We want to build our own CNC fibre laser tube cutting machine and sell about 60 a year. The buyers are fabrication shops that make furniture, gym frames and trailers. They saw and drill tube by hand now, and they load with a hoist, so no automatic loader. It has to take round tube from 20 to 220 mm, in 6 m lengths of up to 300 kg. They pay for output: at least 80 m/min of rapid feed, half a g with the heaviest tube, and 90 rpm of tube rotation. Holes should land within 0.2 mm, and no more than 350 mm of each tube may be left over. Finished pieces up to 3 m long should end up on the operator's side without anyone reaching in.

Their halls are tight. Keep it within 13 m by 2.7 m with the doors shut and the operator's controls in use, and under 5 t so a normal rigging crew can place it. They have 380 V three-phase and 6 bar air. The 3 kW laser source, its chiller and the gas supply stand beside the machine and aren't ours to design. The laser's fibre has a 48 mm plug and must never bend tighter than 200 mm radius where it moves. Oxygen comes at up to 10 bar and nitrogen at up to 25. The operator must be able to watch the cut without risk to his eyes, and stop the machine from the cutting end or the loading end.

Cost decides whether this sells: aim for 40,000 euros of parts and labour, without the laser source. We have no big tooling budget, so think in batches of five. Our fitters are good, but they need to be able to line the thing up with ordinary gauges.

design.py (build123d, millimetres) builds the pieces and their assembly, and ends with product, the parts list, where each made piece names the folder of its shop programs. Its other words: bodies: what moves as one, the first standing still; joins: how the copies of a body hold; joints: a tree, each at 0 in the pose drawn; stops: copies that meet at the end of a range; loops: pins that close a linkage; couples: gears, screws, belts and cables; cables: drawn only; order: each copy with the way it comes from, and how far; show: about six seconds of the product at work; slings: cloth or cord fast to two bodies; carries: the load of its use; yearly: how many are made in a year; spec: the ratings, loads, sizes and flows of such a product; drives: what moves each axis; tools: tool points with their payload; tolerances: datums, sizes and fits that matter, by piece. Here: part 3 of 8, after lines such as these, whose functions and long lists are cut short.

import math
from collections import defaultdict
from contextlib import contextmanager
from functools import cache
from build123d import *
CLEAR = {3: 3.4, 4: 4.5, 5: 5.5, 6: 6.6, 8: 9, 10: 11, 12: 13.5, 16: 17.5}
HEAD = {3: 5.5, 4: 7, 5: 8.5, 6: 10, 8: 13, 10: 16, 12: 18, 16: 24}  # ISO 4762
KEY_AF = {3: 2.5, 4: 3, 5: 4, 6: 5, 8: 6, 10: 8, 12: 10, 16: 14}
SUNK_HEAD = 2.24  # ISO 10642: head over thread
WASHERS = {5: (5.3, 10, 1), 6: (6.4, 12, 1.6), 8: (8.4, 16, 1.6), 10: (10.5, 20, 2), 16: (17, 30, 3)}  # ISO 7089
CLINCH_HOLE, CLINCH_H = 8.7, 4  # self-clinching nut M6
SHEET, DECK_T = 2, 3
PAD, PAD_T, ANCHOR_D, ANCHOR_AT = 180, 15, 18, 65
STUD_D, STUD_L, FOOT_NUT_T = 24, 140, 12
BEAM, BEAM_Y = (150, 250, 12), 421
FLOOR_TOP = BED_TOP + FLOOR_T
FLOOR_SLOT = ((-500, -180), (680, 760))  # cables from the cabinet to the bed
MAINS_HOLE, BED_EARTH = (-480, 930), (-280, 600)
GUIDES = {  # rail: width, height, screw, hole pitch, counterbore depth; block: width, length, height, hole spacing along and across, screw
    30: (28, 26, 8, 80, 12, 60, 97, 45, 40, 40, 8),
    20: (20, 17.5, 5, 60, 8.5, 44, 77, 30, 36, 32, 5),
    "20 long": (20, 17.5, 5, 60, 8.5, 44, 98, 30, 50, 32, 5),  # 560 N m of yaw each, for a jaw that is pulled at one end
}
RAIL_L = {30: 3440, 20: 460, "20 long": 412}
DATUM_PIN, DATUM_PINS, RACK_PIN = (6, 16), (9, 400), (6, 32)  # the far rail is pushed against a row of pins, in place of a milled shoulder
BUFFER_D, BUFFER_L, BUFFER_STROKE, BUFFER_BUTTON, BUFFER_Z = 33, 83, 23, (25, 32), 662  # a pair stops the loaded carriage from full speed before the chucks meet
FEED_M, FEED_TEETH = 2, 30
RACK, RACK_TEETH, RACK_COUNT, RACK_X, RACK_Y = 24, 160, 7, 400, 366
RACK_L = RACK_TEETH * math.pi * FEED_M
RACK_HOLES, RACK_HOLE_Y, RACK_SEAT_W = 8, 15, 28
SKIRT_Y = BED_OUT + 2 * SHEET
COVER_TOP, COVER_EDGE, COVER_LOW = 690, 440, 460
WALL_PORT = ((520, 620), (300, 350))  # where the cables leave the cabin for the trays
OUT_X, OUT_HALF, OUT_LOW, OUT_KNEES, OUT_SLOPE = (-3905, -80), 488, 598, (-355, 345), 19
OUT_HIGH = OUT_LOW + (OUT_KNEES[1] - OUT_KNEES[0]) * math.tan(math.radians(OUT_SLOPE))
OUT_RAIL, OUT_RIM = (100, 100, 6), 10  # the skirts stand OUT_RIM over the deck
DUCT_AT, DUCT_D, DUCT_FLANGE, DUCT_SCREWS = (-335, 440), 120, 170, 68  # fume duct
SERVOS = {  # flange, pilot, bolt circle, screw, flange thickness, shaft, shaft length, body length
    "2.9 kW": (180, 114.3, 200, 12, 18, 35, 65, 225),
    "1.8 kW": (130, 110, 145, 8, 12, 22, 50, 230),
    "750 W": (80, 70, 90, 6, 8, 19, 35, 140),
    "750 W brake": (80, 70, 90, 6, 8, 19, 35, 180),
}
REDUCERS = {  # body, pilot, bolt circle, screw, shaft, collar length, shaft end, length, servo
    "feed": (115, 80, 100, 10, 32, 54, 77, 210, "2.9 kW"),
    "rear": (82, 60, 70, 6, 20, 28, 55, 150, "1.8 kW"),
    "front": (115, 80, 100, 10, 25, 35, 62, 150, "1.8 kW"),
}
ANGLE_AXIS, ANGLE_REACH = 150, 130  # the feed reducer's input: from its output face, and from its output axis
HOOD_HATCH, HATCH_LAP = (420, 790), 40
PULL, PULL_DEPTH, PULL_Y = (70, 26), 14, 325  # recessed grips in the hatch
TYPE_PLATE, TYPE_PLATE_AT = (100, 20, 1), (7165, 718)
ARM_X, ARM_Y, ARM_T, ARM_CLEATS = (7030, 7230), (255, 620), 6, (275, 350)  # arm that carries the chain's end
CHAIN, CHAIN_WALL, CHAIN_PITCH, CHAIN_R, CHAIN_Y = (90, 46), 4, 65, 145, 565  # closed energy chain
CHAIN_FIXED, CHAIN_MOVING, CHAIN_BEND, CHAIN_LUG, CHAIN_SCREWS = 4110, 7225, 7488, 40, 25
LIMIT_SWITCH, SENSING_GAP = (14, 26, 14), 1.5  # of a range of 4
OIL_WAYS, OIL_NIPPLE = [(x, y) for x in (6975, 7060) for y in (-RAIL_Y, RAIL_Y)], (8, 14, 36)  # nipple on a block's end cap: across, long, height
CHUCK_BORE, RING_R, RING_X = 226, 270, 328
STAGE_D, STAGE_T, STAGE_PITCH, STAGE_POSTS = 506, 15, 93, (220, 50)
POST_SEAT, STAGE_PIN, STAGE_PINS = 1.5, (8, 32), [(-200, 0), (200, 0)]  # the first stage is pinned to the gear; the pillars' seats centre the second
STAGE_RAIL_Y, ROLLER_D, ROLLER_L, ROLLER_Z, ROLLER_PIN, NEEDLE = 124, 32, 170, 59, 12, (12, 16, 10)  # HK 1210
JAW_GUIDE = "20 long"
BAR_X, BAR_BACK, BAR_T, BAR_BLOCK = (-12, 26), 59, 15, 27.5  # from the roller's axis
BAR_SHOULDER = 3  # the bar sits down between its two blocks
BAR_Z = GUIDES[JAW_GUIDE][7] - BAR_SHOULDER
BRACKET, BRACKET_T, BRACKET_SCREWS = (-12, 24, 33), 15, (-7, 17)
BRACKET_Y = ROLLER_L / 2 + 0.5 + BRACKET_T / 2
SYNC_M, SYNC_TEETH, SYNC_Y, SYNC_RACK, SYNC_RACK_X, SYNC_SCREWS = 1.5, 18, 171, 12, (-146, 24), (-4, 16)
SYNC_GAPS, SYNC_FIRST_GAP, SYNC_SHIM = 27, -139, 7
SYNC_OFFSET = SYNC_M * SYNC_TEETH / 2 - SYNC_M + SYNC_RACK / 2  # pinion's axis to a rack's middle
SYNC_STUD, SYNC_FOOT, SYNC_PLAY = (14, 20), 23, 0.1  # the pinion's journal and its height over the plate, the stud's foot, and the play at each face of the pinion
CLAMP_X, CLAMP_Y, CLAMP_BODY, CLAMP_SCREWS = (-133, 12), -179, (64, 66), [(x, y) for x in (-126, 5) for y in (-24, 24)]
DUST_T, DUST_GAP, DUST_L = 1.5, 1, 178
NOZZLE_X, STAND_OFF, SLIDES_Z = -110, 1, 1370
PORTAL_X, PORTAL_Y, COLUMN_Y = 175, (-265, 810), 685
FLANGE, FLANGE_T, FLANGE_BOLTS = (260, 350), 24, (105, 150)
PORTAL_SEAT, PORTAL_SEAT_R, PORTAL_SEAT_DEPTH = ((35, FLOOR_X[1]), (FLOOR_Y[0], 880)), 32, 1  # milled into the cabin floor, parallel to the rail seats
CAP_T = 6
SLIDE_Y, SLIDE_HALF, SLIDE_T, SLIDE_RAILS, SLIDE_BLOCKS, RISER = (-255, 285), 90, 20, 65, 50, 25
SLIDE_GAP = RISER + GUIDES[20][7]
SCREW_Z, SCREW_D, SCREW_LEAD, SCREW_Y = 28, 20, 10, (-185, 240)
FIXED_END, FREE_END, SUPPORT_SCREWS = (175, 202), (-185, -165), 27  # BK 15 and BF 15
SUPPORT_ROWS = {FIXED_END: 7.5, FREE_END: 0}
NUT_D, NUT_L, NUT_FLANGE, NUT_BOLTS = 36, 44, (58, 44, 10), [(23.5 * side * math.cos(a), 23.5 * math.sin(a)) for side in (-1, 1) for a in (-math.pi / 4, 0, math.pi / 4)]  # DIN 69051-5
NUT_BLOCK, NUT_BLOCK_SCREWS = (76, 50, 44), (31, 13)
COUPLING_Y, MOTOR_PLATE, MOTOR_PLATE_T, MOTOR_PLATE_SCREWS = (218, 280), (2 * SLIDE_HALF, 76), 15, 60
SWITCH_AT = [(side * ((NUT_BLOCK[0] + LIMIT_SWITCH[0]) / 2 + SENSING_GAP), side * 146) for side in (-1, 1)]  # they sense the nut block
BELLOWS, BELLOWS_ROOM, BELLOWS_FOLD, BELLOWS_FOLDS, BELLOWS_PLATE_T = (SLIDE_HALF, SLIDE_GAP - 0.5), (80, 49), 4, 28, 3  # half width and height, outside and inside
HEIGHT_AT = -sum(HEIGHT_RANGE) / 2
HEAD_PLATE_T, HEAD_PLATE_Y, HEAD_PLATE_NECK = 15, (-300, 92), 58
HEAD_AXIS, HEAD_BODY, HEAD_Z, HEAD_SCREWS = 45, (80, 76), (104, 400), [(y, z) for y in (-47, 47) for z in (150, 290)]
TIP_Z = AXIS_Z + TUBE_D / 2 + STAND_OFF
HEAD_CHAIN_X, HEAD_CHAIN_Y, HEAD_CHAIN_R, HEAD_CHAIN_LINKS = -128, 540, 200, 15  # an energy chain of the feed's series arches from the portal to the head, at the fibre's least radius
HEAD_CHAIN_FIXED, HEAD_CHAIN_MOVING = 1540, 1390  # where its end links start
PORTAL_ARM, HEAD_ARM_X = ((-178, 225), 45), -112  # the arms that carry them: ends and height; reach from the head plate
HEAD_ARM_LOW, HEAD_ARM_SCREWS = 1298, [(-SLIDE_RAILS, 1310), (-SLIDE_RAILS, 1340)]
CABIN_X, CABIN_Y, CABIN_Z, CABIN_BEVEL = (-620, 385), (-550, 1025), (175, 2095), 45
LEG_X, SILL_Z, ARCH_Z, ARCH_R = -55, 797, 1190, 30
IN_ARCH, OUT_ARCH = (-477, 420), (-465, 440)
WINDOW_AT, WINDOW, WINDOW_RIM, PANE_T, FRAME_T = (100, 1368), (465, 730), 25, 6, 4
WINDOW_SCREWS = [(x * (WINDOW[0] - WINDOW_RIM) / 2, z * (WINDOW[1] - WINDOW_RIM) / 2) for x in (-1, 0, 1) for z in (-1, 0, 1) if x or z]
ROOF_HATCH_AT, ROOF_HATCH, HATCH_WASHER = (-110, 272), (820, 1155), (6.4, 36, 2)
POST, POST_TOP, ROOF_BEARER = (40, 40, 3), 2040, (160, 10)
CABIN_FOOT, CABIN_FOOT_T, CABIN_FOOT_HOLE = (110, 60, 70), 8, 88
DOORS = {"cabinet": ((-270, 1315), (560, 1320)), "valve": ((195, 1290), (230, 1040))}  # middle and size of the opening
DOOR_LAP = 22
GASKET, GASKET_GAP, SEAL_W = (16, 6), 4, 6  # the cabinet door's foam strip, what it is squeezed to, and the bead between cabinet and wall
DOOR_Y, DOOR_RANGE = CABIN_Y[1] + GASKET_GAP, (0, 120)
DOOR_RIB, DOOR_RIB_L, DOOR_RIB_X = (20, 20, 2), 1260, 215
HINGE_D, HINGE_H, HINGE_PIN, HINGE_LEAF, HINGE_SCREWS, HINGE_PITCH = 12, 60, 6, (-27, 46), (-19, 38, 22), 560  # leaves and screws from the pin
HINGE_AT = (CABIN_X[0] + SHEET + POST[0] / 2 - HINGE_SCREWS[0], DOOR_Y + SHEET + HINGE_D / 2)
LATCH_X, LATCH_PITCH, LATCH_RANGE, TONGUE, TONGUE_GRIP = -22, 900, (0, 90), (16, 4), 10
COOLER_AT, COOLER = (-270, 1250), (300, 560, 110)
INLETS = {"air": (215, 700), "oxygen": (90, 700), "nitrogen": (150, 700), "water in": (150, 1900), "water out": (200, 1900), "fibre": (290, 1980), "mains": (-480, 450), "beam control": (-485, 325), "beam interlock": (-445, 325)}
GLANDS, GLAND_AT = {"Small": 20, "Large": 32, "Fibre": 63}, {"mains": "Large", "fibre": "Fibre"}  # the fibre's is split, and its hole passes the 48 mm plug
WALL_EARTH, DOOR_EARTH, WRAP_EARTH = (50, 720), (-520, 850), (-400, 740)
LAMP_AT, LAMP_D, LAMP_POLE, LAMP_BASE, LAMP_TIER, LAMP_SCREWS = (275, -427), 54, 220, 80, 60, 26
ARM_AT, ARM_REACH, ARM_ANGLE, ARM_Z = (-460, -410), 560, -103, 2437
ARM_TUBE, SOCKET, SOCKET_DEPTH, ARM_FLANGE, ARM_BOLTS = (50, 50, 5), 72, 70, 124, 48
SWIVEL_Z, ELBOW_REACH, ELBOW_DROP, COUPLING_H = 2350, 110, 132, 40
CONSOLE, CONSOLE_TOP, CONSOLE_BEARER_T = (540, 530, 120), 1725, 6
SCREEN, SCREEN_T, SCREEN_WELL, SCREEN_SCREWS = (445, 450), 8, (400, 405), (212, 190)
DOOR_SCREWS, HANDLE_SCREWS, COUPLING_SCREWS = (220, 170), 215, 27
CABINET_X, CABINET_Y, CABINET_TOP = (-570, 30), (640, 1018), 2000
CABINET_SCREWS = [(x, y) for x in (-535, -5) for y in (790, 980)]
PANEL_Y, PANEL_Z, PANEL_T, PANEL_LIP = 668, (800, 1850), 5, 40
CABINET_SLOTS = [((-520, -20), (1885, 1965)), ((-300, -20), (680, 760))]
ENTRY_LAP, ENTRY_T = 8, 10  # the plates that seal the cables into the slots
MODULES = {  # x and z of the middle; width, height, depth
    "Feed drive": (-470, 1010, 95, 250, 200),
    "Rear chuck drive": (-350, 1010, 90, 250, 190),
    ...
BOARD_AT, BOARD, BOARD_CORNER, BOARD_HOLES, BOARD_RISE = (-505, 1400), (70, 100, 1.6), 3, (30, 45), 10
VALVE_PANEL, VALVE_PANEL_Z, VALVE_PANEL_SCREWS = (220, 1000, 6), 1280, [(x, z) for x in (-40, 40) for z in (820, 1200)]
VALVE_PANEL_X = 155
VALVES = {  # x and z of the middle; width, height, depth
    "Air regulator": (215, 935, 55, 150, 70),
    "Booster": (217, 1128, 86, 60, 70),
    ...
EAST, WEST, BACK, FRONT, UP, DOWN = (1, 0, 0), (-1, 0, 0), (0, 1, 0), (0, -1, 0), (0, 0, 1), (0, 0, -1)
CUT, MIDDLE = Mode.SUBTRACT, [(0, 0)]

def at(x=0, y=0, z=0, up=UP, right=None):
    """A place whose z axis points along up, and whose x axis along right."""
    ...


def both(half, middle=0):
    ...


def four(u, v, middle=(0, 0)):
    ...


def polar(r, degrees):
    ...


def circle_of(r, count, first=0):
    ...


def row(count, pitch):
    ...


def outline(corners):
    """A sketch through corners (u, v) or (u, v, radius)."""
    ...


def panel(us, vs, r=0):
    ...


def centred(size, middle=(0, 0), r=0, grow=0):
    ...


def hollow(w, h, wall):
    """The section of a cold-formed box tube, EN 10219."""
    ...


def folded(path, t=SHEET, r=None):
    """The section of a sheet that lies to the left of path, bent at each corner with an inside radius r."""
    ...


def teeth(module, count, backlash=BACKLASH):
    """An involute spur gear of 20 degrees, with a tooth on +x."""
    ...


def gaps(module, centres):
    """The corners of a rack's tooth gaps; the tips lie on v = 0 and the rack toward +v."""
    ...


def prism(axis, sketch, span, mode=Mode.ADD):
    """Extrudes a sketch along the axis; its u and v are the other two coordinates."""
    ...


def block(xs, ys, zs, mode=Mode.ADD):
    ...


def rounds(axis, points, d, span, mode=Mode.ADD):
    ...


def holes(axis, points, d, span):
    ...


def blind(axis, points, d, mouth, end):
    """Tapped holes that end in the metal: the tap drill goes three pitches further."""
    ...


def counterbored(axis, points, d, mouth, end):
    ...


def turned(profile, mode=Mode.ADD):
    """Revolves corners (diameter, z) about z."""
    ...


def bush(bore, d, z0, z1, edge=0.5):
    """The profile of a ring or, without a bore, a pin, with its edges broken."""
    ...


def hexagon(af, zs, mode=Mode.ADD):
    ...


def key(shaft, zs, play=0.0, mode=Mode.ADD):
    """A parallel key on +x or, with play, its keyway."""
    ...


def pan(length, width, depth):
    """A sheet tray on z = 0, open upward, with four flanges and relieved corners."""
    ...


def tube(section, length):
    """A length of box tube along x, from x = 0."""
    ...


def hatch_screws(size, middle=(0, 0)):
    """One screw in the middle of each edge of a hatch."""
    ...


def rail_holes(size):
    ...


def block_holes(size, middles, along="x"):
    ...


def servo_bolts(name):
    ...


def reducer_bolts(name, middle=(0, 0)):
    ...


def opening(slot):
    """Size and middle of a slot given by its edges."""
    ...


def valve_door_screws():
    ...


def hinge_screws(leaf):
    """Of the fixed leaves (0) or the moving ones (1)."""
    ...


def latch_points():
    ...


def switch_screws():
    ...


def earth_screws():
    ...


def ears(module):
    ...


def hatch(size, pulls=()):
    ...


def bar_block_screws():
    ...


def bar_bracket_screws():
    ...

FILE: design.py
BAR_HALF, CLAMP_AXIS = STAGE_RAIL_Y + GUIDES[JAW_GUIDE][5] / 2, CLAMP_BODY[1] - CLAMP_BODY[0] / 2
BAR_SEAT = (BAR_HALF - GUIDES[JAW_GUIDE][5] - 0.02, BAR_HALF + 1)


def jaw_bar(ys, rack_y):
    prism("z", panel(BAR_X, ys, 5), (0, BAR_T))
    prism("z", panel((BAR_X[0], BAR_BACK), both(BAR_HALF), 5), (0, BAR_T))
    for side in (-1, 1):
        block((BAR_X[0], BAR_BACK), [side * y for y in BAR_SEAT], (0, BAR_SHOULDER), CUT)
    holes("z", bar_block_screws(), CLEAR[5], (0, BAR_T))
    holes("z", bar_bracket_screws(), CLEAR[5], (0, BAR_T))
    holes("z", [(x, rack_y) for x in SYNC_SCREWS], CLEAR[5], (0, BAR_T))


@cache
def make_driven_jaw_bar():
    with BuildPart() as part:
        jaw_bar((CLAMP_Y - 10, SYNC_Y - SYNC_OFFSET + 7), SYNC_Y - SYNC_OFFSET)
        holes("x", [(CLAMP_Y, CLAMP_AXIS - BAR_Z)], CLEAR[6], BAR_X)
    return part.part


@cache
def make_following_jaw_bar():
    """It lies turned half round on the stage."""
    with BuildPart() as part:
        jaw_bar((-SYNC_Y - SYNC_OFFSET - 7, BAR_HALF), -SYNC_Y - SYNC_OFFSET)
    return part.part


PIN_HEIGHT = ROLLER_Z - BAR_Z - BAR_T


@cache
def make_roller_bracket():
    x0, x1, top = BRACKET
    with BuildPart() as part:
        prism("y", outline([(x0, 0), (x1, 0), (x1, top, 8), (x0, top, 4)]), both(BRACKET_T / 2))
        holes("y", [(0, PIN_HEIGHT)], ROLLER_PIN, both(BRACKET_T))
        blind("z", [(x, 0) for x in BRACKET_SCREWS], 5, 0, 9)
        holes("z", MIDDLE, 5, (PIN_HEIGHT, top))
    return part.part


def roller_profile():
    half, seat = ROLLER_L / 2, ROLLER_L / 2 - NEEDLE[2] - 1
    bore, d = NEEDLE[1] - 0.02, ROLLER_D
    return [(d - 2, -half), (d, 1 - half), (d, half - 1), (d - 2, half), (bore + 1, half), (bore, half - 0.5), (bore, seat), (14, seat), (14, -seat), (bore, -seat), (bore, 0.5 - half), (bore + 1, -half)]


@cache
def make_jaw_roller():
    with BuildPart() as part:
        turned(roller_profile())
    return part.part


ROLLER_PIN_L = 2 * BRACKET_Y + BRACKET_T
ROLLER_PIN_PROFILE = bush(0, ROLLER_PIN - 0.04, -ROLLER_PIN_L / 2, ROLLER_PIN_L / 2)


@cache
def make_roller_pin():
    with BuildPart() as part:
        turned(ROLLER_PIN_PROFILE)
    return part.part


def sync_gap_centres():
    return [SYNC_FIRST_GAP + k * math.pi * SYNC_M for k in range(SYNC_GAPS)]


@cache
def make_sync_rack():
    """x counts from the roller's axis; the teeth face -y."""
    half = SYNC_RACK / 2
    edge = [(x, v - half) for x, v in gaps(SYNC_M, sync_gap_centres())]
    with BuildPart() as part:
        prism("z", outline([(SYNC_RACK_X[0], -half), *edge, (SYNC_RACK_X[1], -half), (SYNC_RACK_X[1], half), (SYNC_RACK_X[0], half)]), both(half))
        holes("z", [(x, 0) for x in SYNC_SCREWS], 5, both(half))
    return part.part


SYNC_Z = SYNC_STUD[1] - SYNC_RACK - SYNC_PLAY
SYNC_JOURNAL, SYNC_PILOT = SYNC_STUD[0] - 0.03, SYNC_FOOT - 0.02
SYNC_PINION_PROFILE = bush(SYNC_STUD[0], SYNC_M * (SYNC_TEETH + 2), 0, SYNC_RACK)


def sync_stud_profile():
    bore, low, step, top, edge, root = WASHERS[8][0], -POST_SEAT, SYNC_Z - SYNC_PLAY, SYNC_STUD[1], 0.3, 0.4
    foot = [(bore, low), (SYNC_PILOT - 2 * edge, low), (SYNC_PILOT, low + edge), (SYNC_PILOT, step)]
    return [*foot, (SYNC_JOURNAL + 2 * root, step), (SYNC_JOURNAL, step + root), (SYNC_JOURNAL, top - edge), (SYNC_JOURNAL - 2 * edge, top), (bore, top)]


@cache
def make_sync_stud():
    """A cap screw, tightened to 25 N m, clamps its foot into a seat in the stage plate."""
    with BuildPart() as part:
        turned(sync_stud_profile())
    return part.part


@cache
def make_sync_pinion():
    with BuildPart() as part:
        turned(SYNC_PINION_PROFILE)
        prism("z", teeth(SYNC_M, SYNC_TEETH), (0, SYNC_RACK), Mode.INTERSECT)
    return part.part


DUST_R = STAGE_D / 2 + DUST_GAP


@cache
def make_dust_face():
    with BuildPart() as part:
        rounds("z", MIDDLE, 2 * (DUST_R + DUST_T), (0, DUST_T))
        holes("z", MIDDLE, CHUCK_BORE + 14, (0, DUST_T))
        holes("z", four(*STAGE_POSTS), CLEAR[8], (0, DUST_T))
    return part.part


@cache
def make_dust_band():
    with BuildPart() as part:
        rounds("z", MIDDLE, 2 * (DUST_R + DUST_T), (0, DUST_L))
        holes("z", MIDDLE, 2 * DUST_R, (0, DUST_L))
    return part.part


# ---------------------------------------------------------------- portal and slides

PORTAL_Z = FLOOR_TOP - PORTAL_SEAT_DEPTH
COLUMN_Z = (PORTAL_Z + FLANGE_T, SLIDES_Z - BEAM[1] / 2)


@cache
def make_column_flange():
    with BuildPart() as part:
        prism("z", centred(FLANGE, r=12), (0, FLANGE_T))
        holes("z", four(*FLANGE_BOLTS), CLEAR[16], (0, FLANGE_T))
        holes("z", MIDDLE, 60, (0, FLANGE_T))
    return part.part


@cache
def make_column():
    with BuildPart() as part:
        prism("z", hollow(*BEAM), (0, COLUMN_Z[1] - COLUMN_Z[0]))
        holes("y", [(x, z - COLUMN_Z[0]) for x, z in VALVE_PANEL_SCREWS], 6, (0, BEAM[1] / 2))
    return part.part


@cache
def make_portal_beam():
    return tube(BEAM, PORTAL_Y[1] - PORTAL_Y[0] - 2 * CAP_T)


@cache
def make_beam_cap():
    with BuildPart() as part:
        prism("y", centred(BEAM, r=2 * BEAM[2], grow=-5), (0, CAP_T))
        holes("y", MIDDLE, 20.5, (0, CAP_T))  # vent
    return part.part


# A slide's pieces have y along the travel, and z = 0 on the base's face.

def slide_rail_screws():
    return [(x, y) for x in both(SLIDE_RAILS) for y in rail_holes(20)]


def support_screws(spans=SUPPORT_ROWS):
    return [(x, y) for span in spans for x in both(SUPPORT_SCREWS) for y in sorted(set(both(SUPPORT_ROWS[span], sum(span) / 2)))]


def table_screws():
    return block_holes(20, four(SLIDE_RAILS, SLIDE_BLOCKS), "y")


def slide_base():
    thick = (-SLIDE_T, 0)
    prism("z", panel(both(SLIDE_HALF), SLIDE_Y), thick)
    holes("z", slide_rail_screws(), 5, thick)
    holes("z", support_screws(), 5, thick)
    holes("z", SWITCH_AT, 4, thick)
    blind("y", [(x, -SLIDE_T / 2) for x in both(MOTOR_PLATE_SCREWS)], 8, SLIDE_Y[1], SLIDE_Y[1] - 20)
    blind("y", [(x, -SLIDE_T / 2) for x in both(MOTOR_PLATE_SCREWS)], 6, SLIDE_Y[0], SLIDE_Y[0] + 12)


@cache
def make_cross_base():
    with BuildPart() as part:
        slide_base()
    return part.part


@cache
def make_height_base():
    """It is also the cross slide's table."""
    with BuildPart() as part:
        slide_base()
        counterbored("z", [p[::-1] for p in table_screws()], 5, 0, -SLIDE_T)
        counterbored("z", four(*NUT_BLOCK_SCREWS[::-1]), 6, 0, -SLIDE_T)
    return part.part


@cache
def make_rail_riser():
    with BuildPart() as part:
        block(both(RAIL_L[20] / 2), both(GUIDES[20][0] / 2), (0, RISER))
        holes("z", [(x, 0) for x in rail_holes(20)], CLEAR[5], (0, RISER))
    return part.part


NUT_BLOCK_TOP = SLIDE_GAP - SCREW_Z


@cache
def make_nut_block():
    """z is the screw's axis; the table bears on +y."""
    w, h, length = NUT_BLOCK
    with BuildPart() as part:
        block(both(w / 2), (NUT_BLOCK_TOP - h, NUT_BLOCK_TOP), both(length / 2))
        holes("z", MIDDLE, NUT_D, both(length / 2))  # DIN 69051 nut, 20 x 10
        blind("z", NUT_BOLTS, 6, length / 2, length / 2 - 14)
        blind("y", four(*NUT_BLOCK_SCREWS), 6, NUT_BLOCK_TOP, NUT_BLOCK_TOP - 12)
    return part.part


@cache
def make_slide_motor_plate():
    """z is the motor's axis; y = 0 on the screw's axis."""
    low, half, top = -SCREW_Z - SLIDE_T, MOTOR_PLATE[0] / 2, MOTOR_PLATE[1] - SCREW_Z
    thick = (0, MOTOR_PLATE_T)
    with BuildPart() as part:
        prism("z", outline([(-half, low, 4), (half, low, 4), (half, NUT_BLOCK_TOP, 4), (44, top, 8), (-44, top, 8), (-half, NUT_BLOCK_TOP, 4)]), thick)
        holes("z", [(x, LIMIT_SWITCH[2] / 2 - SCREW_Z) for x, _ in SWITCH_AT], CLEAR[5], thick)
        holes("z", MIDDLE, SERVOS["750 W"][1], thick)
        holes("z", servo_bolts("750 W"), 6, thick)
        holes("z", [(x, -SCREW_Z - SLIDE_T / 2) for x in both(MOTOR_PLATE_SCREWS)], CLEAR[8], thick)
    return part.part


@cache
def make_bellows_plate():
    thick = (-BELLOWS_PLATE_T, 0)
    with BuildPart() as part:
        prism("y", panel(both(SLIDE_HALF), (-SLIDE_T, BELLOWS[1]), 2), thick)
        holes("y", [(x, -SLIDE_T / 2) for x in both(MOTOR_PLATE_SCREWS)], CLEAR[6], thick)
    return part.part


def head_screws():
    return [(y, TIP_Z + z - SLIDES_Z - HEIGHT_AT) for y, z in HEAD_SCREWS]


@cache
def make_head_plate():
    low, top = HEAD_PLATE_Y
    half = [(SLIDE_HALF, top, 6), (SLIDE_HALF, -top, 10), (HEAD_PLATE_NECK, -top - 40, 10), (HEAD_PLATE_NECK, low, 6)]
    with BuildPart() as part:
        prism("z", outline(half + [(-x, y, r) for x, y, r in half[::-1]]), (0, HEAD_PLATE_T))
        counterbored("z", table_screws(), 5, HEAD_PLATE_T, 0)
        counterbored("z", four(*NUT_BLOCK_SCREWS), 6, HEAD_PLATE_T, 0)
        holes("z", head_screws(), 6, (0, HEAD_PLATE_T))
        holes("z", [(-y, z - SLIDES_Z - HEIGHT_AT) for y, z in HEAD_ARM_SCREWS], 6, (0, HEAD_PLATE_T))
    return part.part


CHAIN_BACK, HEAD_FACE = CHAIN[1] / 2 + CHAIN_WALL, NOZZLE_X + HEAD_AXIS


def head_chain_screws(end):
    return [(x, end - CHAIN_LUG / 2) for x in both(CHAIN_SCREWS, HEAD_CHAIN_X)]


@cache
def make_portal_arm():
    xs, high = PORTAL_ARM
    with BuildPart() as part:
        prism("y", panel(xs, (HEAD_CHAIN_FIXED - high, HEAD_CHAIN_FIXED), 3), (0, ARM_T))
        holes("y", head_chain_screws(HEAD_CHAIN_FIXED), 6, (0, ARM_T))
    return part.part


@cache
def make_head_arm():
    """An angle on the head plate, cut away under the chain for the hoses."""
    tip, under = HEAD_FACE + HEAD_ARM_X, HEAD_CHAIN_MOVING - CHAIN_LUG
    with BuildPart() as part:
        prism("z", folded([(HEAD_FACE, -SLIDE_HALF), (HEAD_FACE, -CHAIN_BACK), (tip, -CHAIN_BACK)], ARM_T), (HEAD_ARM_LOW, HEAD_CHAIN_MOVING))
        prism("x", panel((-CHAIN_BACK - 3 * ARM_T, 0), (0, under), ARM_T), (tip, HEAD_FACE), CUT)
        holes("x", HEAD_ARM_SCREWS, CLEAR[6], (HEAD_FACE - ARM_T, HEAD_FACE))
        holes("y", head_chain_screws(HEAD_CHAIN_MOVING), 6, (-CHAIN_BACK - ARM_T, -CHAIN_BACK))
    return part.part


# ---------------------------------------------------------------- cabin

CABIN_IN = (CABIN_X[0] + SHEET, CABIN_X[1] - SHEET)
CABIN_BACK = CABIN_Y[1] - SHEET


def cabin_line(low):
    """From the roof's far edge over the bevel and down the near side."""
    near, top = CABIN_Y[0], CABIN_Z[1]
    return [(CABIN_BACK, top), (near + CABIN_BEVEL, top), (near, top - CABIN_BEVEL), (near, low)]


def window_screws():
    return [(WINDOW_AT[0] + x, WINDOW_AT[1] + z) for x, z in WINDOW_SCREWS]


def lamp_screws():
    return [(LAMP_AT[0] + x, LAMP_AT[1] + y) for x, y in circle_of(LAMP_SCREWS, 3)]


@cache
def make_cabin_hood():
    wall, roof = both(5, CABIN_Y[0]), both(5, CABIN_Z[1])
    with BuildPart() as part:
        prism("x", folded(cabin_line(CABIN_Z[0])), CABIN_IN)
        prism("y", panel((CABIN_X[0] - 100, LEG_X), (0, SILL_Z), ARCH_R), wall, CUT)
        prism("y", centred(WINDOW, WINDOW_AT, 5, -WINDOW_RIM), wall, CUT)
        holes("y", window_screws(), CLEAR[4], wall)
        prism("z", centred(ROOF_HATCH, ROOF_HATCH_AT, 15, -HATCH_LAP), roof, CUT)
        holes("z", hatch_screws(ROOF_HATCH, ROOF_HATCH_AT), CLINCH_HOLE, roof)
        holes("z", four(ARM_BOLTS, ARM_BOLTS, ARM_AT), CLEAR[8], roof)
        holes("z", [ARM_AT], 40, roof)
        holes("z", lamp_screws(), CLEAR[4], roof)
        holes("z", [LAMP_AT], 14, roof)
    return part.part


@cache
def make_infeed_wall():
    low, step, bed = CABIN_Z[0], COVER_TOP + 3, SKIRT_Y + 4
    near, far = IN_ARCH
    arch = [(-bed, low), (-bed, step), (near, step), (near, ARCH_Z, ARCH_R), (far, ARCH_Z, 10), (far, step), (bed, step), (bed, low)]
    with BuildPart() as part:
        prism("x", outline([*cabin_line(low), *arch, (CABIN_BACK, low)]), (0, SHEET))
        prism("x", panel(*WALL_PORT, 15), (0, SHEET), CUT)
    return part.part


@cache
def make_outfeed_wall():
    low, step, bed = CABIN_Z[0], round(OUT_HIGH) + OUT_RIM + 4, OUT_HALF + SHEET + 4
    near, far = OUT_ARCH
    arch = [(near, SILL_Z), (near, ARCH_Z, ARCH_R), (far, ARCH_Z, 10), (far, step), (bed, step), (bed, low)]
    with BuildPart() as part:
        prism("x", outline([*cabin_line(SILL_Z), *arch, (CABIN_BACK, low)]), (0, SHEET))
    return part.part

@cache
def make_far_wall():
    thick = (0, SHEET)
    with BuildPart() as part:
        prism("y", panel(CABIN_X, CABIN_Z), thick)
        for middle, size in DOORS.values():
            prism("y", centred(size, middle, 10), thick, CUT)
        holes("y", hinge_screws(0), CLEAR[6], thick)
        holes("y", [DUCT_AT], DUCT_D + 6, thick)
        holes("y", valve_door_screws() + four(DUCT_SCREWS, DUCT_SCREWS, DUCT_AT) + [WALL_EARTH], CLINCH_HOLE, thick)
        for name, point in INLETS.items():
            holes("y", [point], GLANDS[GLAND_AT.get(name, "Small")] + 0.5, thick)
    return part.part


def door(name):
    middle, size = DOORS[name]
    prism("y", centred(size, middle, 15, DOOR_LAP), (0, SHEET))


def cooler_screws():
    return four(COOLER[0] / 2 - 15, COOLER[1] / 2 - 15, COOLER_AT)


@cache
def make_cabinet_door():
    with BuildPart() as part:
        door("cabinet")
        prism("y", centred(COOLER, COOLER_AT, 10, -35), (0, SHEET), CUT)
        holes("y", cooler_screws(), CLEAR[6], (0, SHEET))
        holes("y", [DOOR_EARTH, *hinge_screws(1), *switch_screws()], CLINCH_HOLE, (0, SHEET))
        holes("y", [MODULES["Main breaker"][:2], *latch_points()], 22.5, (0, SHEET))  # IEC 60947-5-1, 22 mm
    return part.part


@cache
def make_door_rib():
    return tube(DOOR_RIB, DOOR_RIB_L)


@cache
def make_valve_door():
    (x, z), _ = DOORS["valve"]
    with BuildPart() as part:
        door("valve")
        holes("y", valve_door_screws(), CLEAR[6], (0, SHEET))
        for vent in row(8, 25):
            prism("y", centred((150, 10), (x, z - 380 + vent), 4), (0, SHEET), CUT)
    return part.part


@cache
def make_roof_hatch():
    return hatch(ROOF_HATCH)


@cache
def make_long_post():
    return tube(POST, POST_TOP - CABIN_Z[0])


@cache
def make_hinge_post():
    with BuildPart() as part:
        prism("x", hollow(*POST), (0, POST_TOP - CABIN_Z[0]))
        holes("y", [(z - CABIN_Z[0], 0) for _, z in hinge_screws(0)], 6, (0, POST[0]))
    return part.part


@cache
def make_short_post():
    return tube(POST, POST_TOP - SILL_Z)


@cache
def make_leg_post():
    return tube(POST, SILL_Z - CABIN_Z[0])


@cache
def make_roof_bearer():
    thick = (-ROOF_BEARER[1], 0)
    with BuildPart() as part:
        prism("z", panel(CABIN_IN, both(ROOF_BEARER[0] / 2, ARM_AT[1])), thick)
        holes("z", four(ARM_BOLTS, ARM_BOLTS, ARM_AT), 8, thick)
        holes("z", [ARM_AT], 40, thick)
        holes("z", lamp_screws(), 4, thick)
        holes("z", [LAMP_AT], 14, thick)
    return part.part


@cache
def make_cabin_foot():
    reach, high, wide = CABIN_FOOT
    with BuildPart() as part:
        prism("y", folded([(0, high), (0, 0), (reach, 0)], CABIN_FOOT_T, 1.5 * CABIN_FOOT_T), both(wide / 2))
        holes("z", [(CABIN_FOOT_HOLE, 0)], CLEAR[12], (0, CABIN_FOOT_T))
    return part.part


@cache
def make_window_frame():
    with BuildPart() as part:
        prism("y", centred(WINDOW, r=8), (0, FRAME_T))
        prism("y", centred(WINDOW, r=5, grow=-WINDOW_RIM), (0, FRAME_T), CUT)
        holes("y", WINDOW_SCREWS, 4, (0, FRAME_T))
    return part.part


@cache
def make_window_pane():
    with BuildPart() as part:
        prism("y", centred(WINDOW, r=8), (0, PANE_T))
        holes("y", WINDOW_SCREWS, CLEAR[5], (0, PANE_T))
    return part.part


# ---------------------------------------------------------------- console: z from the screen backward, y up

def arm_tube(length):
    with BuildPart() as part:
        prism("x", hollow(*ARM_TUBE), (0, length))
        for side in (-1, 1):
            holes("y", [(x, 0) for x in (SOCKET_DEPTH / 2, length - SOCKET_DEPTH / 2)], 5, (0, side * ARM_TUBE[0]))
    return part.part


SOCKET_FLOOR = 15  # under the tube, in a socket
POST_Z = (CABIN_Z[1] + SOCKET_FLOOR, SWIVEL_Z - SOCKET_FLOOR)
DROP_Z = (CONSOLE_TOP + COUPLING_H + SOCKET_FLOOR, ARM_Z - ELBOW_DROP + SOCKET_DEPTH)
BOOM_X = (ELBOW_REACH - SOCKET_DEPTH, ARM_REACH - ELBOW_REACH + SOCKET_DEPTH)


@cache
def make_arm_post():
    return arm_tube(POST_Z[1] - POST_Z[0])


@cache
def make_arm_boom():
    return arm_tube(BOOM_X[1] - BOOM_X[0])


@cache
def make_arm_drop():
    return arm_tube(DROP_Z[1] - DROP_Z[0])


def handle_screws():
    return [(y, CONSOLE[2] / 4) for y in both(HANDLE_SCREWS)]


@cache
def make_console_case():
    w, h, deep = CONSOLE
    with BuildPart() as part:
        pan(w, h, deep)
        prism("z", centred(SCREEN_WELL, r=5), (0, SHEET), CUT)
        holes("z", four(*SCREEN_SCREWS), CLEAR[4], (0, SHEET))
        holes("y", [(0, deep / 2)], 36, both(5, h / 2))
        holes("y", four(COUPLING_SCREWS, COUPLING_SCREWS, (0, deep / 2)), CLEAR[6], both(5, h / 2))
        holes("x", handle_screws(), CLEAR[6], both(w))
    return part.part


@cache
def make_console_bearer():
    """Under the case's top, from side to side: the console hangs by it."""
    w, _, deep = CONSOLE
    with BuildPart() as part:
        prism("y", centred((w - 2 * SHEET, deep - 6 * SHEET), (0, deep / 2)), (-CONSOLE_BEARER_T, 0))
        holes("y", [(0, deep / 2)], 36, (-CONSOLE_BEARER_T, 0))
        holes("y", four(COUPLING_SCREWS, COUPLING_SCREWS, (0, deep / 2)), CLEAR[6], (-CONSOLE_BEARER_T, 0))
    return part.part


TAB = (66, 30, 6)


@cache
def make_door_tab():
    with BuildPart() as part:
        prism("z", panel((0, TAB[0]), both(TAB[1] / 2)), (-TAB[2], 0))
        holes("z", [(CONSOLE[0] / 2 - SHEET - DOOR_SCREWS[0], 0)], 6, (-TAB[2], 0))
    return part.part


@cache
def make_console_door():
    with BuildPart() as part:
        prism("z", centred(CONSOLE, r=8, grow=-1), (0, SHEET))
        holes("z", four(*DOOR_SCREWS), CLEAR[6], (0, SHEET))
    return part.part


# ---------------------------------------------------------------- electrics

CABINET_IN = (CABINET_X[0] + SHEET, CABINET_X[1] - SHEET)


def panel_screws():
    return [(PANEL_Y + PANEL_LIP - 14, sum(PANEL_Z) / 2 + z) for z in row(3, 450)]


@cache
def make_cabinet_wrap():
    (x0, x1), (back, front) = CABINET_X, CABINET_Y
    with BuildPart() as part:
        prism("z", folded([(x0, front), (x0, back), (x1, back), (x1, front)]), (FLOOR_TOP + SHEET, CABINET_TOP - SHEET))
        for xs, zs in CABINET_SLOTS:
            prism("y", panel(xs, zs, 20), both(5, back), CUT)
        holes("y", [WRAP_EARTH], CLINCH_HOLE, both(5, back))
        holes("x", panel_screws(), CLEAR[5], (x0, x1))
    return part.part


@cache
def make_cabinet_lid():
    with BuildPart() as part:
        prism("z", panel(CABINET_X, CABINET_Y, 4), (0, SHEET))
    return part.part


@cache
def make_gland_plate():
    with BuildPart() as part:
        prism("z", panel(CABINET_X, CABINET_Y, 4), (0, SHEET))
        prism("z", panel(*FLOOR_SLOT, 20), (0, SHEET), CUT)
        holes("z", [MAINS_HOLE], 32.5, (0, SHEET))
        holes("z", CABINET_SCREWS, CLEAR[8], (0, SHEET))
    return part.part


def board_screws():
    return four(*BOARD_HOLES, BOARD_AT)


@cache
def make_mounting_panel():
    x0, x1 = CABINET_IN
    back = PANEL_Y - PANEL_T
    with BuildPart() as part:
        prism("z", folded([(x0, PANEL_Y + PANEL_LIP), (x0, back), (x1, back), (x1, PANEL_Y + PANEL_LIP)], PANEL_T), PANEL_Z)
        holes("y", [p for module in MODULES.values() for p in ears(module)], 5, (back, PANEL_Y))
        holes("y", board_screws(), 3, (back, PANEL_Y))
        holes("y", earth_screws(), 5, (back, PANEL_Y))
        holes("x", panel_screws(), 5, (x0, x1))
    return part.part


@cache
def make_valve_panel():
    thick = (0, VALVE_PANEL[2])
    with BuildPart() as part:
        prism("y", centred(VALVE_PANEL, (VALVE_PANEL_X, VALVE_PANEL_Z), 10), thick)
        holes("y", [(PORTAL_X + x, z) for x, z in VALVE_PANEL_SCREWS], CLEAR[6], thick)
        holes("y", [p for module in VALVES.values() for p in ears(module)], 5, thick)
    return part.part


@cache
def make_interface_board():
    with BuildPart() as part:
        prism("z", centred(BOARD, r=BOARD_CORNER), (0, BOARD[2]))
        holes("z", four(*BOARD_HOLES), 3.2, (0, BOARD[2]))
    return part.part


# ---------------------------------------------------------------- standard parts

@cache
def make_cap_screw(d, length):
    with BuildPart() as part:
        turned([(0, -length), (d, -length), (d, 0), (HEAD[d], 0), (HEAD[d], 0.9 * d), (HEAD[d] - 0.2 * d, d), (0, d)])
        hexagon(KEY_AF[d], (0.45 * d, d), CUT)
    return part.part


@cache
def make_button_screw(d, length):
    rim, high = {3: 5.7, 4: 7.6, 5: 9.5, 6: 10.5, 8: 14, 10: 17.5}[d], 0.55 * d
    with BuildPart() as part:
        turned([(0, -length), (d, -length), (d, 0), (rim, 0), (rim, 0.15 * high), (0.8 * rim, 0.65 * high), (0.5 * rim, high), (0, high)])
        hexagon(0.62 * d, (0.35 * high, high), CUT)
    return part.part


@cache
def make_sunk_screw(d, length):
    with BuildPart() as part:
        turned([(0, -length), (d, -length), (d, (1 - SUNK_HEAD) * d / 2), (SUNK_HEAD * d, 0), (0, 0)])
        hexagon(0.62 * d, (-0.4 * d, 0), CUT)
    return part.part


@cache
def make_set_screw(d, length):
    with BuildPart() as part:
        rounds("z", MIDDLE, d, (-length, 0))
        hexagon(d / 2, (-0.4 * length, 0), CUT)
    return part.part


@cache
def make_rod(d, length):
    with BuildPart() as part:
        rounds("z", MIDDLE, d, (-length, 0))
    return part.part


@cache
def make_nut(d, af, high):
    with BuildPart() as part:
        hexagon(af, (0, high))
        holes("z", MIDDLE, d, (0, high))
    return part.part


@cache
def make_ring(bore, d, high):
    """A washer, a dowel pin, a seal, a needle bearing or a lock nut."""
    with BuildPart() as part:
        turned(bush(bore, d, 0, high, min(0.3, high / 5)))
    return part.part


@cache
def make_clinch_nut():
    with BuildPart() as part:
        turned([(6, -0.9), (CLINCH_HOLE, -0.9), (CLINCH_HOLE, 0), (11, 0), (11, CLINCH_H), (6, CLINCH_H)])
    return part.part


@cache
def make_gland(d, bore):
    """A cable gland or bulkhead union; its thread points to -z."""
    with BuildPart() as part:
        turned([(0, -12), (d, -12), (d, 0), (d + 2, 0), (d + 2, 18), (d - 4, 24), (0, 24)])
        hexagon(d + 5, (0, 6))
        holes("z", MIDDLE, bore, (-12, 24))
    return part.part


@cache
def make_stop_button():
    with BuildPart() as part:
        turned([(0, -40), (19, -40), (19, -14), (22, -14), (22, 0), (30, 0), (30, 8), (18, 8), (18, 14), (38, 14), (38, 21), (26, 26), (0, 26)])
    return part.part


@cache
def make_levelling_foot():
    """The stud swivels in its plate: its hexagon screws it out of the leg."""
    with BuildPart() as part:
        prism("z", centred((PAD, PAD), r=8), (0, PAD_T))
        hexagon(36, (PAD_T, PAD_T + FOOT_NUT_T))
        rounds("z", MIDDLE, STUD_D, (PAD_T, STUD_L))
        holes("z", [(x, 0) for x in both(ANCHOR_AT)], ANCHOR_D, (0, PAD_T))  # floor anchors
    return part.part


@cache
def make_grommet(slot, r):
    """It lines a slot in a sheet; its flange lies on z = 0."""
    size = opening(slot)[0]
    with BuildPart() as part:
        prism("z", centred(size, r=r + 0.1, grow=0.1), (-SHEET, 0))
        prism("z", centred(size, r=r + 5, grow=5), (0, 2))
        prism("z", centred(size, r=r - 1.5, grow=-1.5), (-SHEET, 2), CUT)
    return part.part


def crossings(axis, w, slot):
    """Where the cables pass through a slot in a wall at w along the axis, with their diameters."""
    k, found = "xyz".index(axis), []
    for cable in cables:
        for (_, a, _), (_, b, _) in zip(cable["through"], cable["through"][1:]):
            point = a[:k] + a[k + 1:]
            if (a[k] - w) * (b[k] - w) < 0 and all(low < c < high for c, (low, high) in zip(point, slot)):
                found.append((point, cable["d"]))
    return found


@cache
def make_entry_plate(axis, w, side, slot):
    """It shuts a slot in the cabinet, and is pierced for each cable; drawn in place."""
    (size, middle), span = opening(slot), (w - side * SHEET, w + side * ENTRY_T)
    with BuildPart() as part:
        prism(axis, centred(size, middle, 20.1, 0.1), (span[0], w))
        prism(axis, centred(size, middle, 20 + ENTRY_LAP, ENTRY_LAP), (w, span[1]))
        for point, d in crossings(axis, w, slot):
            holes(axis, [point], d, span)
    return part.part


@cache
def make_cabinet_seal():
    size, middle = opening((CABINET_X, (FLOOR_TOP, CABINET_TOP)))
    with BuildPart() as part:
        prism("y", centred(size, middle), (CABINET_Y[1], CABIN_BACK))
        prism("y", centred(size, middle, grow=-SEAL_W), (CABINET_Y[1], CABIN_BACK), CUT)
    return part.part


@cache
def make_door_gasket():
    (middle, size), (wide, thick) = DOORS["cabinet"], GASKET
    with BuildPart() as part:
        prism("y", centred(size, middle, 15, DOOR_LAP - 2), (-thick, 0))
        prism("y", centred(size, middle, 5, DOOR_LAP - 2 - wide), (-thick, 0), CUT)
    return part.part


@cache
def make_fixed_leaf():
    """The hinge's pin lies along z, and the wall toward -y; a lug stops the door when it is open."""
    r, wall, middle = HINGE_D / 2, CABIN_Y[1] - HINGE_AT[1], HINGE_H / 4
    with BuildPart() as part:
        block((HINGE_LEAF[0], 0), (wall, -r), both(HINGE_H / 2))
        block((-r - 0.3, 0), (wall + 3, -r + 0.01), both(middle), CUT)
        face = [tuple(Vector(polar(r, DOOR_RANGE[1] - 90)) + Vector(polar(along_door, DOOR_RANGE[1])))[:2] for along_door in (r + 1, 3 * r)]
        prism("z", outline([(0, 0), *face, (-2 * r, r), (-2 * r, -r), (0, -r)]), (HINGE_H / 2 + 0.1, HINGE_H / 2 + 10))
        block((-2 * r, 0), (wall, 0), (HINGE_H / 2, HINGE_H / 2 + 10))
        for side in (-1, 1):
            rounds("z", MIDDLE, HINGE_D, (side * middle, side * HINGE_H / 2))
            block((-r, 0), (-r, 0), (side * middle, side * HINGE_H / 2))
        rounds("z", MIDDLE, HINGE_PIN, both(middle))
        holes("y", [(HINGE_SCREWS[0], z) for z in both(HINGE_SCREWS[2])], CLEAR[6], (wall, -r))
    return part.part


@cache
def make_moving_leaf():
    r, middle = HINGE_D / 2, both(HINGE_H / 4 - 0.05)
    with BuildPart() as part:
        rounds("z", MIDDLE, HINGE_D, middle)
        block((0, 2 * r), (-r, 0), middle)
        block((r + 1, HINGE_LEAF[1]), (-r, 0), both(HINGE_H / 2))
        holes("z", MIDDLE, HINGE_PIN + 0.06, middle)
        holes("y", [(HINGE_SCREWS[1], z) for z in both(HINGE_SCREWS[2])], CLEAR[6], (-r, 0))
    return part.part


LATCH_L, LATCH_SPINDLE, LATCH_SQUARE = 14, 12, 8
TONGUE_Z = (-LATCH_L - 0.05 - TONGUE[1], -LATCH_L - 0.05)


@cache
def make_latch_body():
    """It lies on the door at z = 0; two lugs end the tongue's quarter turn."""
    edge = TONGUE[0] / 2
    with BuildPart() as part:
        turned([(LATCH_SPINDLE + 0.06, -LATCH_L), (22, -LATCH_L), (22, 0), (28, 0), (28, 3), (24, 5), (17, 5), (17, -3), (LATCH_SPINDLE + 0.06, -3)])
        block((2, 5), (-edge - 1.5, -edge), (TONGUE_Z[0] + 1, -LATCH_L))
        block((-edge - 1.5, -edge), (2, 5), (TONGUE_Z[0] + 1, -LATCH_L))
    return part.part


@cache
def make_latch_spindle():
    with BuildPart() as part:
        turned([(0, TONGUE_Z[1]), (LATCH_SPINDLE, TONGUE_Z[1]), (LATCH_SPINDLE, -2.95), (16, -2.95), (16, -1), (0, -1)])
        prism("z", centred((11, 3)), (-1, 4))  # double bit
        prism("z", centred((LATCH_SQUARE, LATCH_SQUARE)), TONGUE_Z)
        holes("z", MIDDLE, 5, (TONGUE_Z[0], TONGUE_Z[0] + 10))
    return part.part


@cache
def make_latch_tongue():
    """Its nose has a ramp that runs behind the wall, and draws the door on to its gasket."""
    (x, _), (w, _) = DOORS["cabinet"]
    reach, half, wall = x + w / 2 - LATCH_X + TONGUE_GRIP, TONGUE[0] / 2, CABIN_BACK - DOOR_Y - SHEET
    with BuildPart() as part:
        rounds("z", MIDDLE, TONGUE[0], TONGUE_Z)
        block((0, reach), both(half), TONGUE_Z)
        prism("x", outline([(-half, TONGUE_Z[1]), (half, TONGUE_Z[1]), (half, wall), (2, wall), (-half, wall - 2)]), (reach - TONGUE_GRIP + 2, reach))
        prism("z", centred((LATCH_SQUARE, LATCH_SQUARE), grow=0.03), TONGUE_Z, CUT)
    return part.part


@cache
def make_hatch_pull():
    """Its rim lies on z = 0."""
    with BuildPart() as part:
        prism("z", centred(PULL, r=6.03, grow=0.03), (-PULL_DEPTH, 0))
        prism("z", centred(PULL, r=9, grow=3), (0, 1.5))
        prism("z", centred(PULL, r=4, grow=-2), (2 - PULL_DEPTH, 1.5), CUT)
    return part.part


@cache
def make_type_plate():
    with BuildPart() as part:
        prism("z", centred(TYPE_PLATE, r=3), (0, TYPE_PLATE[2]))
    return part.part


@cache
def make_buffer():
    """Its button's face is z = 0; the rod is drawn in one with the body."""
    button, high = BUFFER_BUTTON
    mouth = -high - BUFFER_STROKE
    with BuildPart() as part:
        turned([(0, 0), (button - 4, 0), (button, -2), (button, -high), (10, -high), (10, mouth), (BUFFER_D, mouth), (BUFFER_D, mouth - BUFFER_L), (0, mouth - BUFFER_L)])
    return part.part


@cache
def make_grease_nipple():
    with BuildPart() as part:
        hexagon(7, (0, 3))
        rounds("z", MIDDLE, 6, (-6, 0))
        holes("z", MIDDLE, 2, (-6, 3))
    return part.part


# ---------------------------------------------------------------- guides, racks and screws

def rail_section(size, play=0.0):
    w, h = GUIDES[size][:2]
    half = [(w / 2, 0), (w / 2, 0.3 * h), (0.38 * w, 0.4 * h), (0.38 * w, 0.55 * h), (w / 2, 0.68 * h), (w / 2, 0.9 * h), (0.42 * w, h)]
    half = [(u + play, v + play * (v == h)) for u, v in half]
    return outline(half + [(-u, v) for u, v in half[::-1]])


@cache
def make_rail(size):
    _, h, d, _, sink = GUIDES[size][:5]
    points = [(x, 0) for x in rail_holes(size)]
    with BuildPart() as part:
        prism("x", rail_section(size), both(RAIL_L[size] / 2))
        holes("z", points, CLEAR[d], (0, h))
        holes("z", points, HEAD[d] + 1, (h - sink, h))
    return part.part


@cache
def make_block(size):
    h, (w, length, top, _, _, d) = GUIDES[size][1], GUIDES[size][5:]
    with BuildPart() as part:
        block(both(0.36 * length), both(w / 2), (0.25 * h, top))
        block(both(length / 2), both(w / 2 - 0.5), (0.25 * h, top - 1))  # end caps with wipers
        prism("x", rail_section(size, 0.04), both(length), CUT)
        holes("z", block_holes(size, MIDDLE), d, (top - 1.6 * d, top))
    return part.part


@cache
def make_feed_block():
    d, long, high = OIL_NIPPLE
    with BuildPart() as part:
        add(make_block(30))
        rounds("x", [(0, high)], d, (0, GUIDES[30][6] / 2 + long))
    return part.part


def rack_screws():
    return [(RACK_L / 2 + x, RACK_HOLE_Y) for x in row(RACK_HOLES, RACK_L / RACK_HOLES)]


def rack_pins():
    return [(x, RACK_HOLE_Y) for x in both(RACK_L / 4, RACK_L / 2)]


@cache
def make_feed_rack():
    edge = gaps(FEED_M, [(k + 0.5) * math.pi * FEED_M for k in range(RACK_TEETH)])
    with BuildPart() as part:
        prism("z", outline([(0.05, 0), *edge, (RACK_L - 0.05, 0), (RACK_L - 0.05, RACK), (0.05, RACK)]), (0, RACK))
        counterbored("z", rack_screws(), 6, RACK, 0)
        holes("z", rack_pins(), RACK_PIN[0], (0, RACK))
    return part.part


@cache
def make_ball_screw():
    (start, end), (near, far) = SCREW_Y, FIXED_END
    with BuildPart() as part:
        turned([(0, start), (15, start), (15, FREE_END[1] + 0.5), (SCREW_D, FREE_END[1] + 0.5), (SCREW_D, near - 0.05), (15, near - 0.05), (15, far + 0.05), (25, far + 0.05), (25, far + 12), (12, far + 12), (12, end), (0, end)])
    return part.part


@cache
def make_ball_nut():
    d, flats, thick = NUT_FLANGE
    with BuildPart() as part:
        rounds("z", MIDDLE, d, (NUT_L / 2, NUT_L / 2 + thick))
        block(both(d), both(flats / 2), both(NUT_L), Mode.INTERSECT)
        rounds("z", MIDDLE, NUT_D - 0.04, both(NUT_L / 2))
        holes("z", MIDDLE, SCREW_D + 0.06, both(NUT_L))
        holes("z", NUT_BOLTS, CLEAR[6], (NUT_L / 2, NUT_L))
    return part.part


SUPPORT_LUG = 33


@cache
def make_screw_support(span):
    with BuildPart() as part:
        block(both(35), span, (0, SUPPORT_LUG))
        block(both(20), span, (0, 48))
        holes("y", [(0, SCREW_Z)], 15.04, span)
        holes("z", support_screws([span]), CLEAR[5], (0, SUPPORT_LUG))
    return part.part


COUPLING_HUB, COUPLING_SCREW = 16, 14
COUPLING_HUBS = (COUPLING_Y[0] + COUPLING_HUB / 2, COUPLING_Y[1] - COUPLING_HUB / 2)


@cache
def make_coupling():
    near, far = COUPLING_Y
    motor = SLIDE_Y[1] + MOTOR_PLATE_T - SERVOS["750 W"][6]
    with BuildPart() as part:
        turned([(12, near), (40, near), (40, near + 22), (34, near + 22), (34, far - 22), (40, far - 22), (40, far), (19, far), (19, motor - 2), (12, motor - 2)])
        key(19, (motor - 2, far), 0.05, CUT)
        for z in COUPLING_HUBS:
            block((-20, 0), both(0.75), both(COUPLING_HUB / 2, z), CUT)  # slit
            holes("y", [(-COUPLING_SCREW, z)], 4, (0, 20))
            holes("y", [(-COUPLING_SCREW, z)], CLEAR[4], (-20, 0))
            holes("y", [(-COUPLING_SCREW, z)], HEAD[4] + 0.5, (-20, -5))
    return part.part


@cache
def make_limit_switch():
    with BuildPart() as part:
        prism("z", centred(LIMIT_SWITCH), (0, LIMIT_SWITCH[2]))
        holes("z", MIDDLE, CLEAR[4], (0, LIMIT_SWITCH[2]))
    return part.part


@cache
def make_bellows(travelled):
    """Two runs of folds, from the slide's end plates to its blocks, and a strip along each side of the table; plain inside."""
    (half, high), (inner, room), table = BELLOWS, BELLOWS_ROOM, both(SLIDE_BLOCKS + GUIDES[20][6] / 2, travelled)
    count = 2 * BELLOWS_FOLDS
    folds = [(a + (b - a) * k / count, BELLOWS_FOLD * (k % 2)) for a, b in ((SLIDE_Y[0], table[0]), (table[1], SLIDE_Y[1])) for k in range(count + 1)]
    with BuildPart() as part:
        prism("z", outline([(half - dip, y) for y, dip in folds] + [(dip - half, y) for y, dip in folds[::-1]]), (0.5, high))
        prism("x", outline([(SLIDE_Y[1], 0), (SLIDE_Y[0], 0), *[(y, high - dip) for y, dip in folds]]), both(half + 1), Mode.INTERSECT)
        block(both(inner), SLIDE_Y, (0, room), CUT)
        block(both(half - SHEET), table, (0, high), CUT)
    return part.part


# ---------------------------------------------------------------- motors, reducers, bearings, cylinders

SOCKETS = (0.55, 0.85)  # power and encoder, along a servo's body
SOCKET_H = 24


@cache
def make_servo(name):
    """The flange's face is z = 0 and the shaft points to +z; the sockets stand on +x."""
    flange, pilot, circle, d, thick, shaft, _, length = SERVOS[name]
    across = circle - HEAD[d] - 4
    with BuildPart() as part:
        prism("z", centred((flange, flange)), (-0.78 * length, 0))
        prism("z", Rot(0, 0, 45) * centred((across, across)), (-length, 0), Mode.INTERSECT)
        prism("z", centred((flange, flange), r=0.08 * flange), (-thick, 0))
        rounds("z", MIDDLE, 0.8 * flange, (-length, 0))  # brake and encoder cap
        rounds("z", MIDDLE, pilot - 0.04, (0, 3))
        rounds("x", [(0, -f * length) for f in SOCKETS], 0.2 * flange, (0, flange / 2 + SOCKET_H))
        holes("z", MIDDLE, shaft + 0.06, (-0.9 * length, 3))
        holes("z", MIDDLE, 0.5 * flange + 1, (-0.7 * length - 0.05, -0.15 * length + 0.05))
        holes("z", servo_bolts(name), CLEAR[d], (-thick, 0))
    return part.part


@cache
def make_rotor(name):
    flange, _, _, _, _, shaft, reach, length = SERVOS[name]
    with BuildPart() as part:
        rounds("z", MIDDLE, shaft, (-0.9 * length + 1, reach))
        rounds("z", MIDDLE, 0.5 * flange, (-0.7 * length, -0.15 * length))
        key(shaft, (8, reach - 3))
    return part.part


def motor_seat(name):
    """Where the servo's flange lies on a reducer."""
    return at(ANGLE_REACH, 0, -ANGLE_AXIS, up=WEST, right=BACK) if name == "feed" else at(0, 0, -REDUCERS[name][7])


def input_reach(name):
    """From the servo's flange to the end of the sun or bevel gear."""
    return ANGLE_REACH - REDUCERS[name][4] / 2 - 6 if name == "feed" else REDUCERS[name][7] - 35


@cache
def make_reducer(name):
    """The output's face is z = 0 and its shaft points to +z."""
    body, pilot, _, d, shaft, _, _, length, servo = REDUCERS[name]
    flange, servo_pilot, _, servo_d, _, servo_shaft, reach, _ = SERVOS[servo]
    with BuildPart() as adaptor:
        prism("z", centred((flange, flange), r=0.08 * flange), (0, 25))
        rounds("z", MIDDLE, body, (0, reach + 15))
    with BuildPart() as room:
        rounds("z", MIDDLE, servo_pilot, (0, 4))
        rounds("z", MIDDLE, servo_shaft + 22, (0, reach + 5.05))
        rounds("z", MIDDLE, 16.06, (0, input_reach(name) + 5))
        rounds("z", MIDDLE, 31, (reach + 9.95, reach + 20.05))
        rounds("z", servo_bolts(servo), servo_d, (0, 25))
        rounds("x", [(0, HUB_SCREW)], 10, (0, flange))  # reaches the hub's set screw
    with BuildPart() as part:
        rounds("z", MIDDLE, body, (-length + 10, 0))
        rounds("z", MIDDLE, pilot - 0.04, (0, 4))
        if name == "feed":
            block(both(60), both(60), both(60, -ANGLE_AXIS))
        add(motor_seat(name) * adaptor.part)
        add(motor_seat(name) * room.part, mode=CUT)
        holes("z", MIDDLE, shaft + 10.06, (-output_tail(name) - 0.5, 4))
        holes("z", MIDDLE, 0.6 * body + 1, (-55.05, -29.95))
        holes("z", reducer_bolts(name), d, (-2 * d, 0))
    return part.part
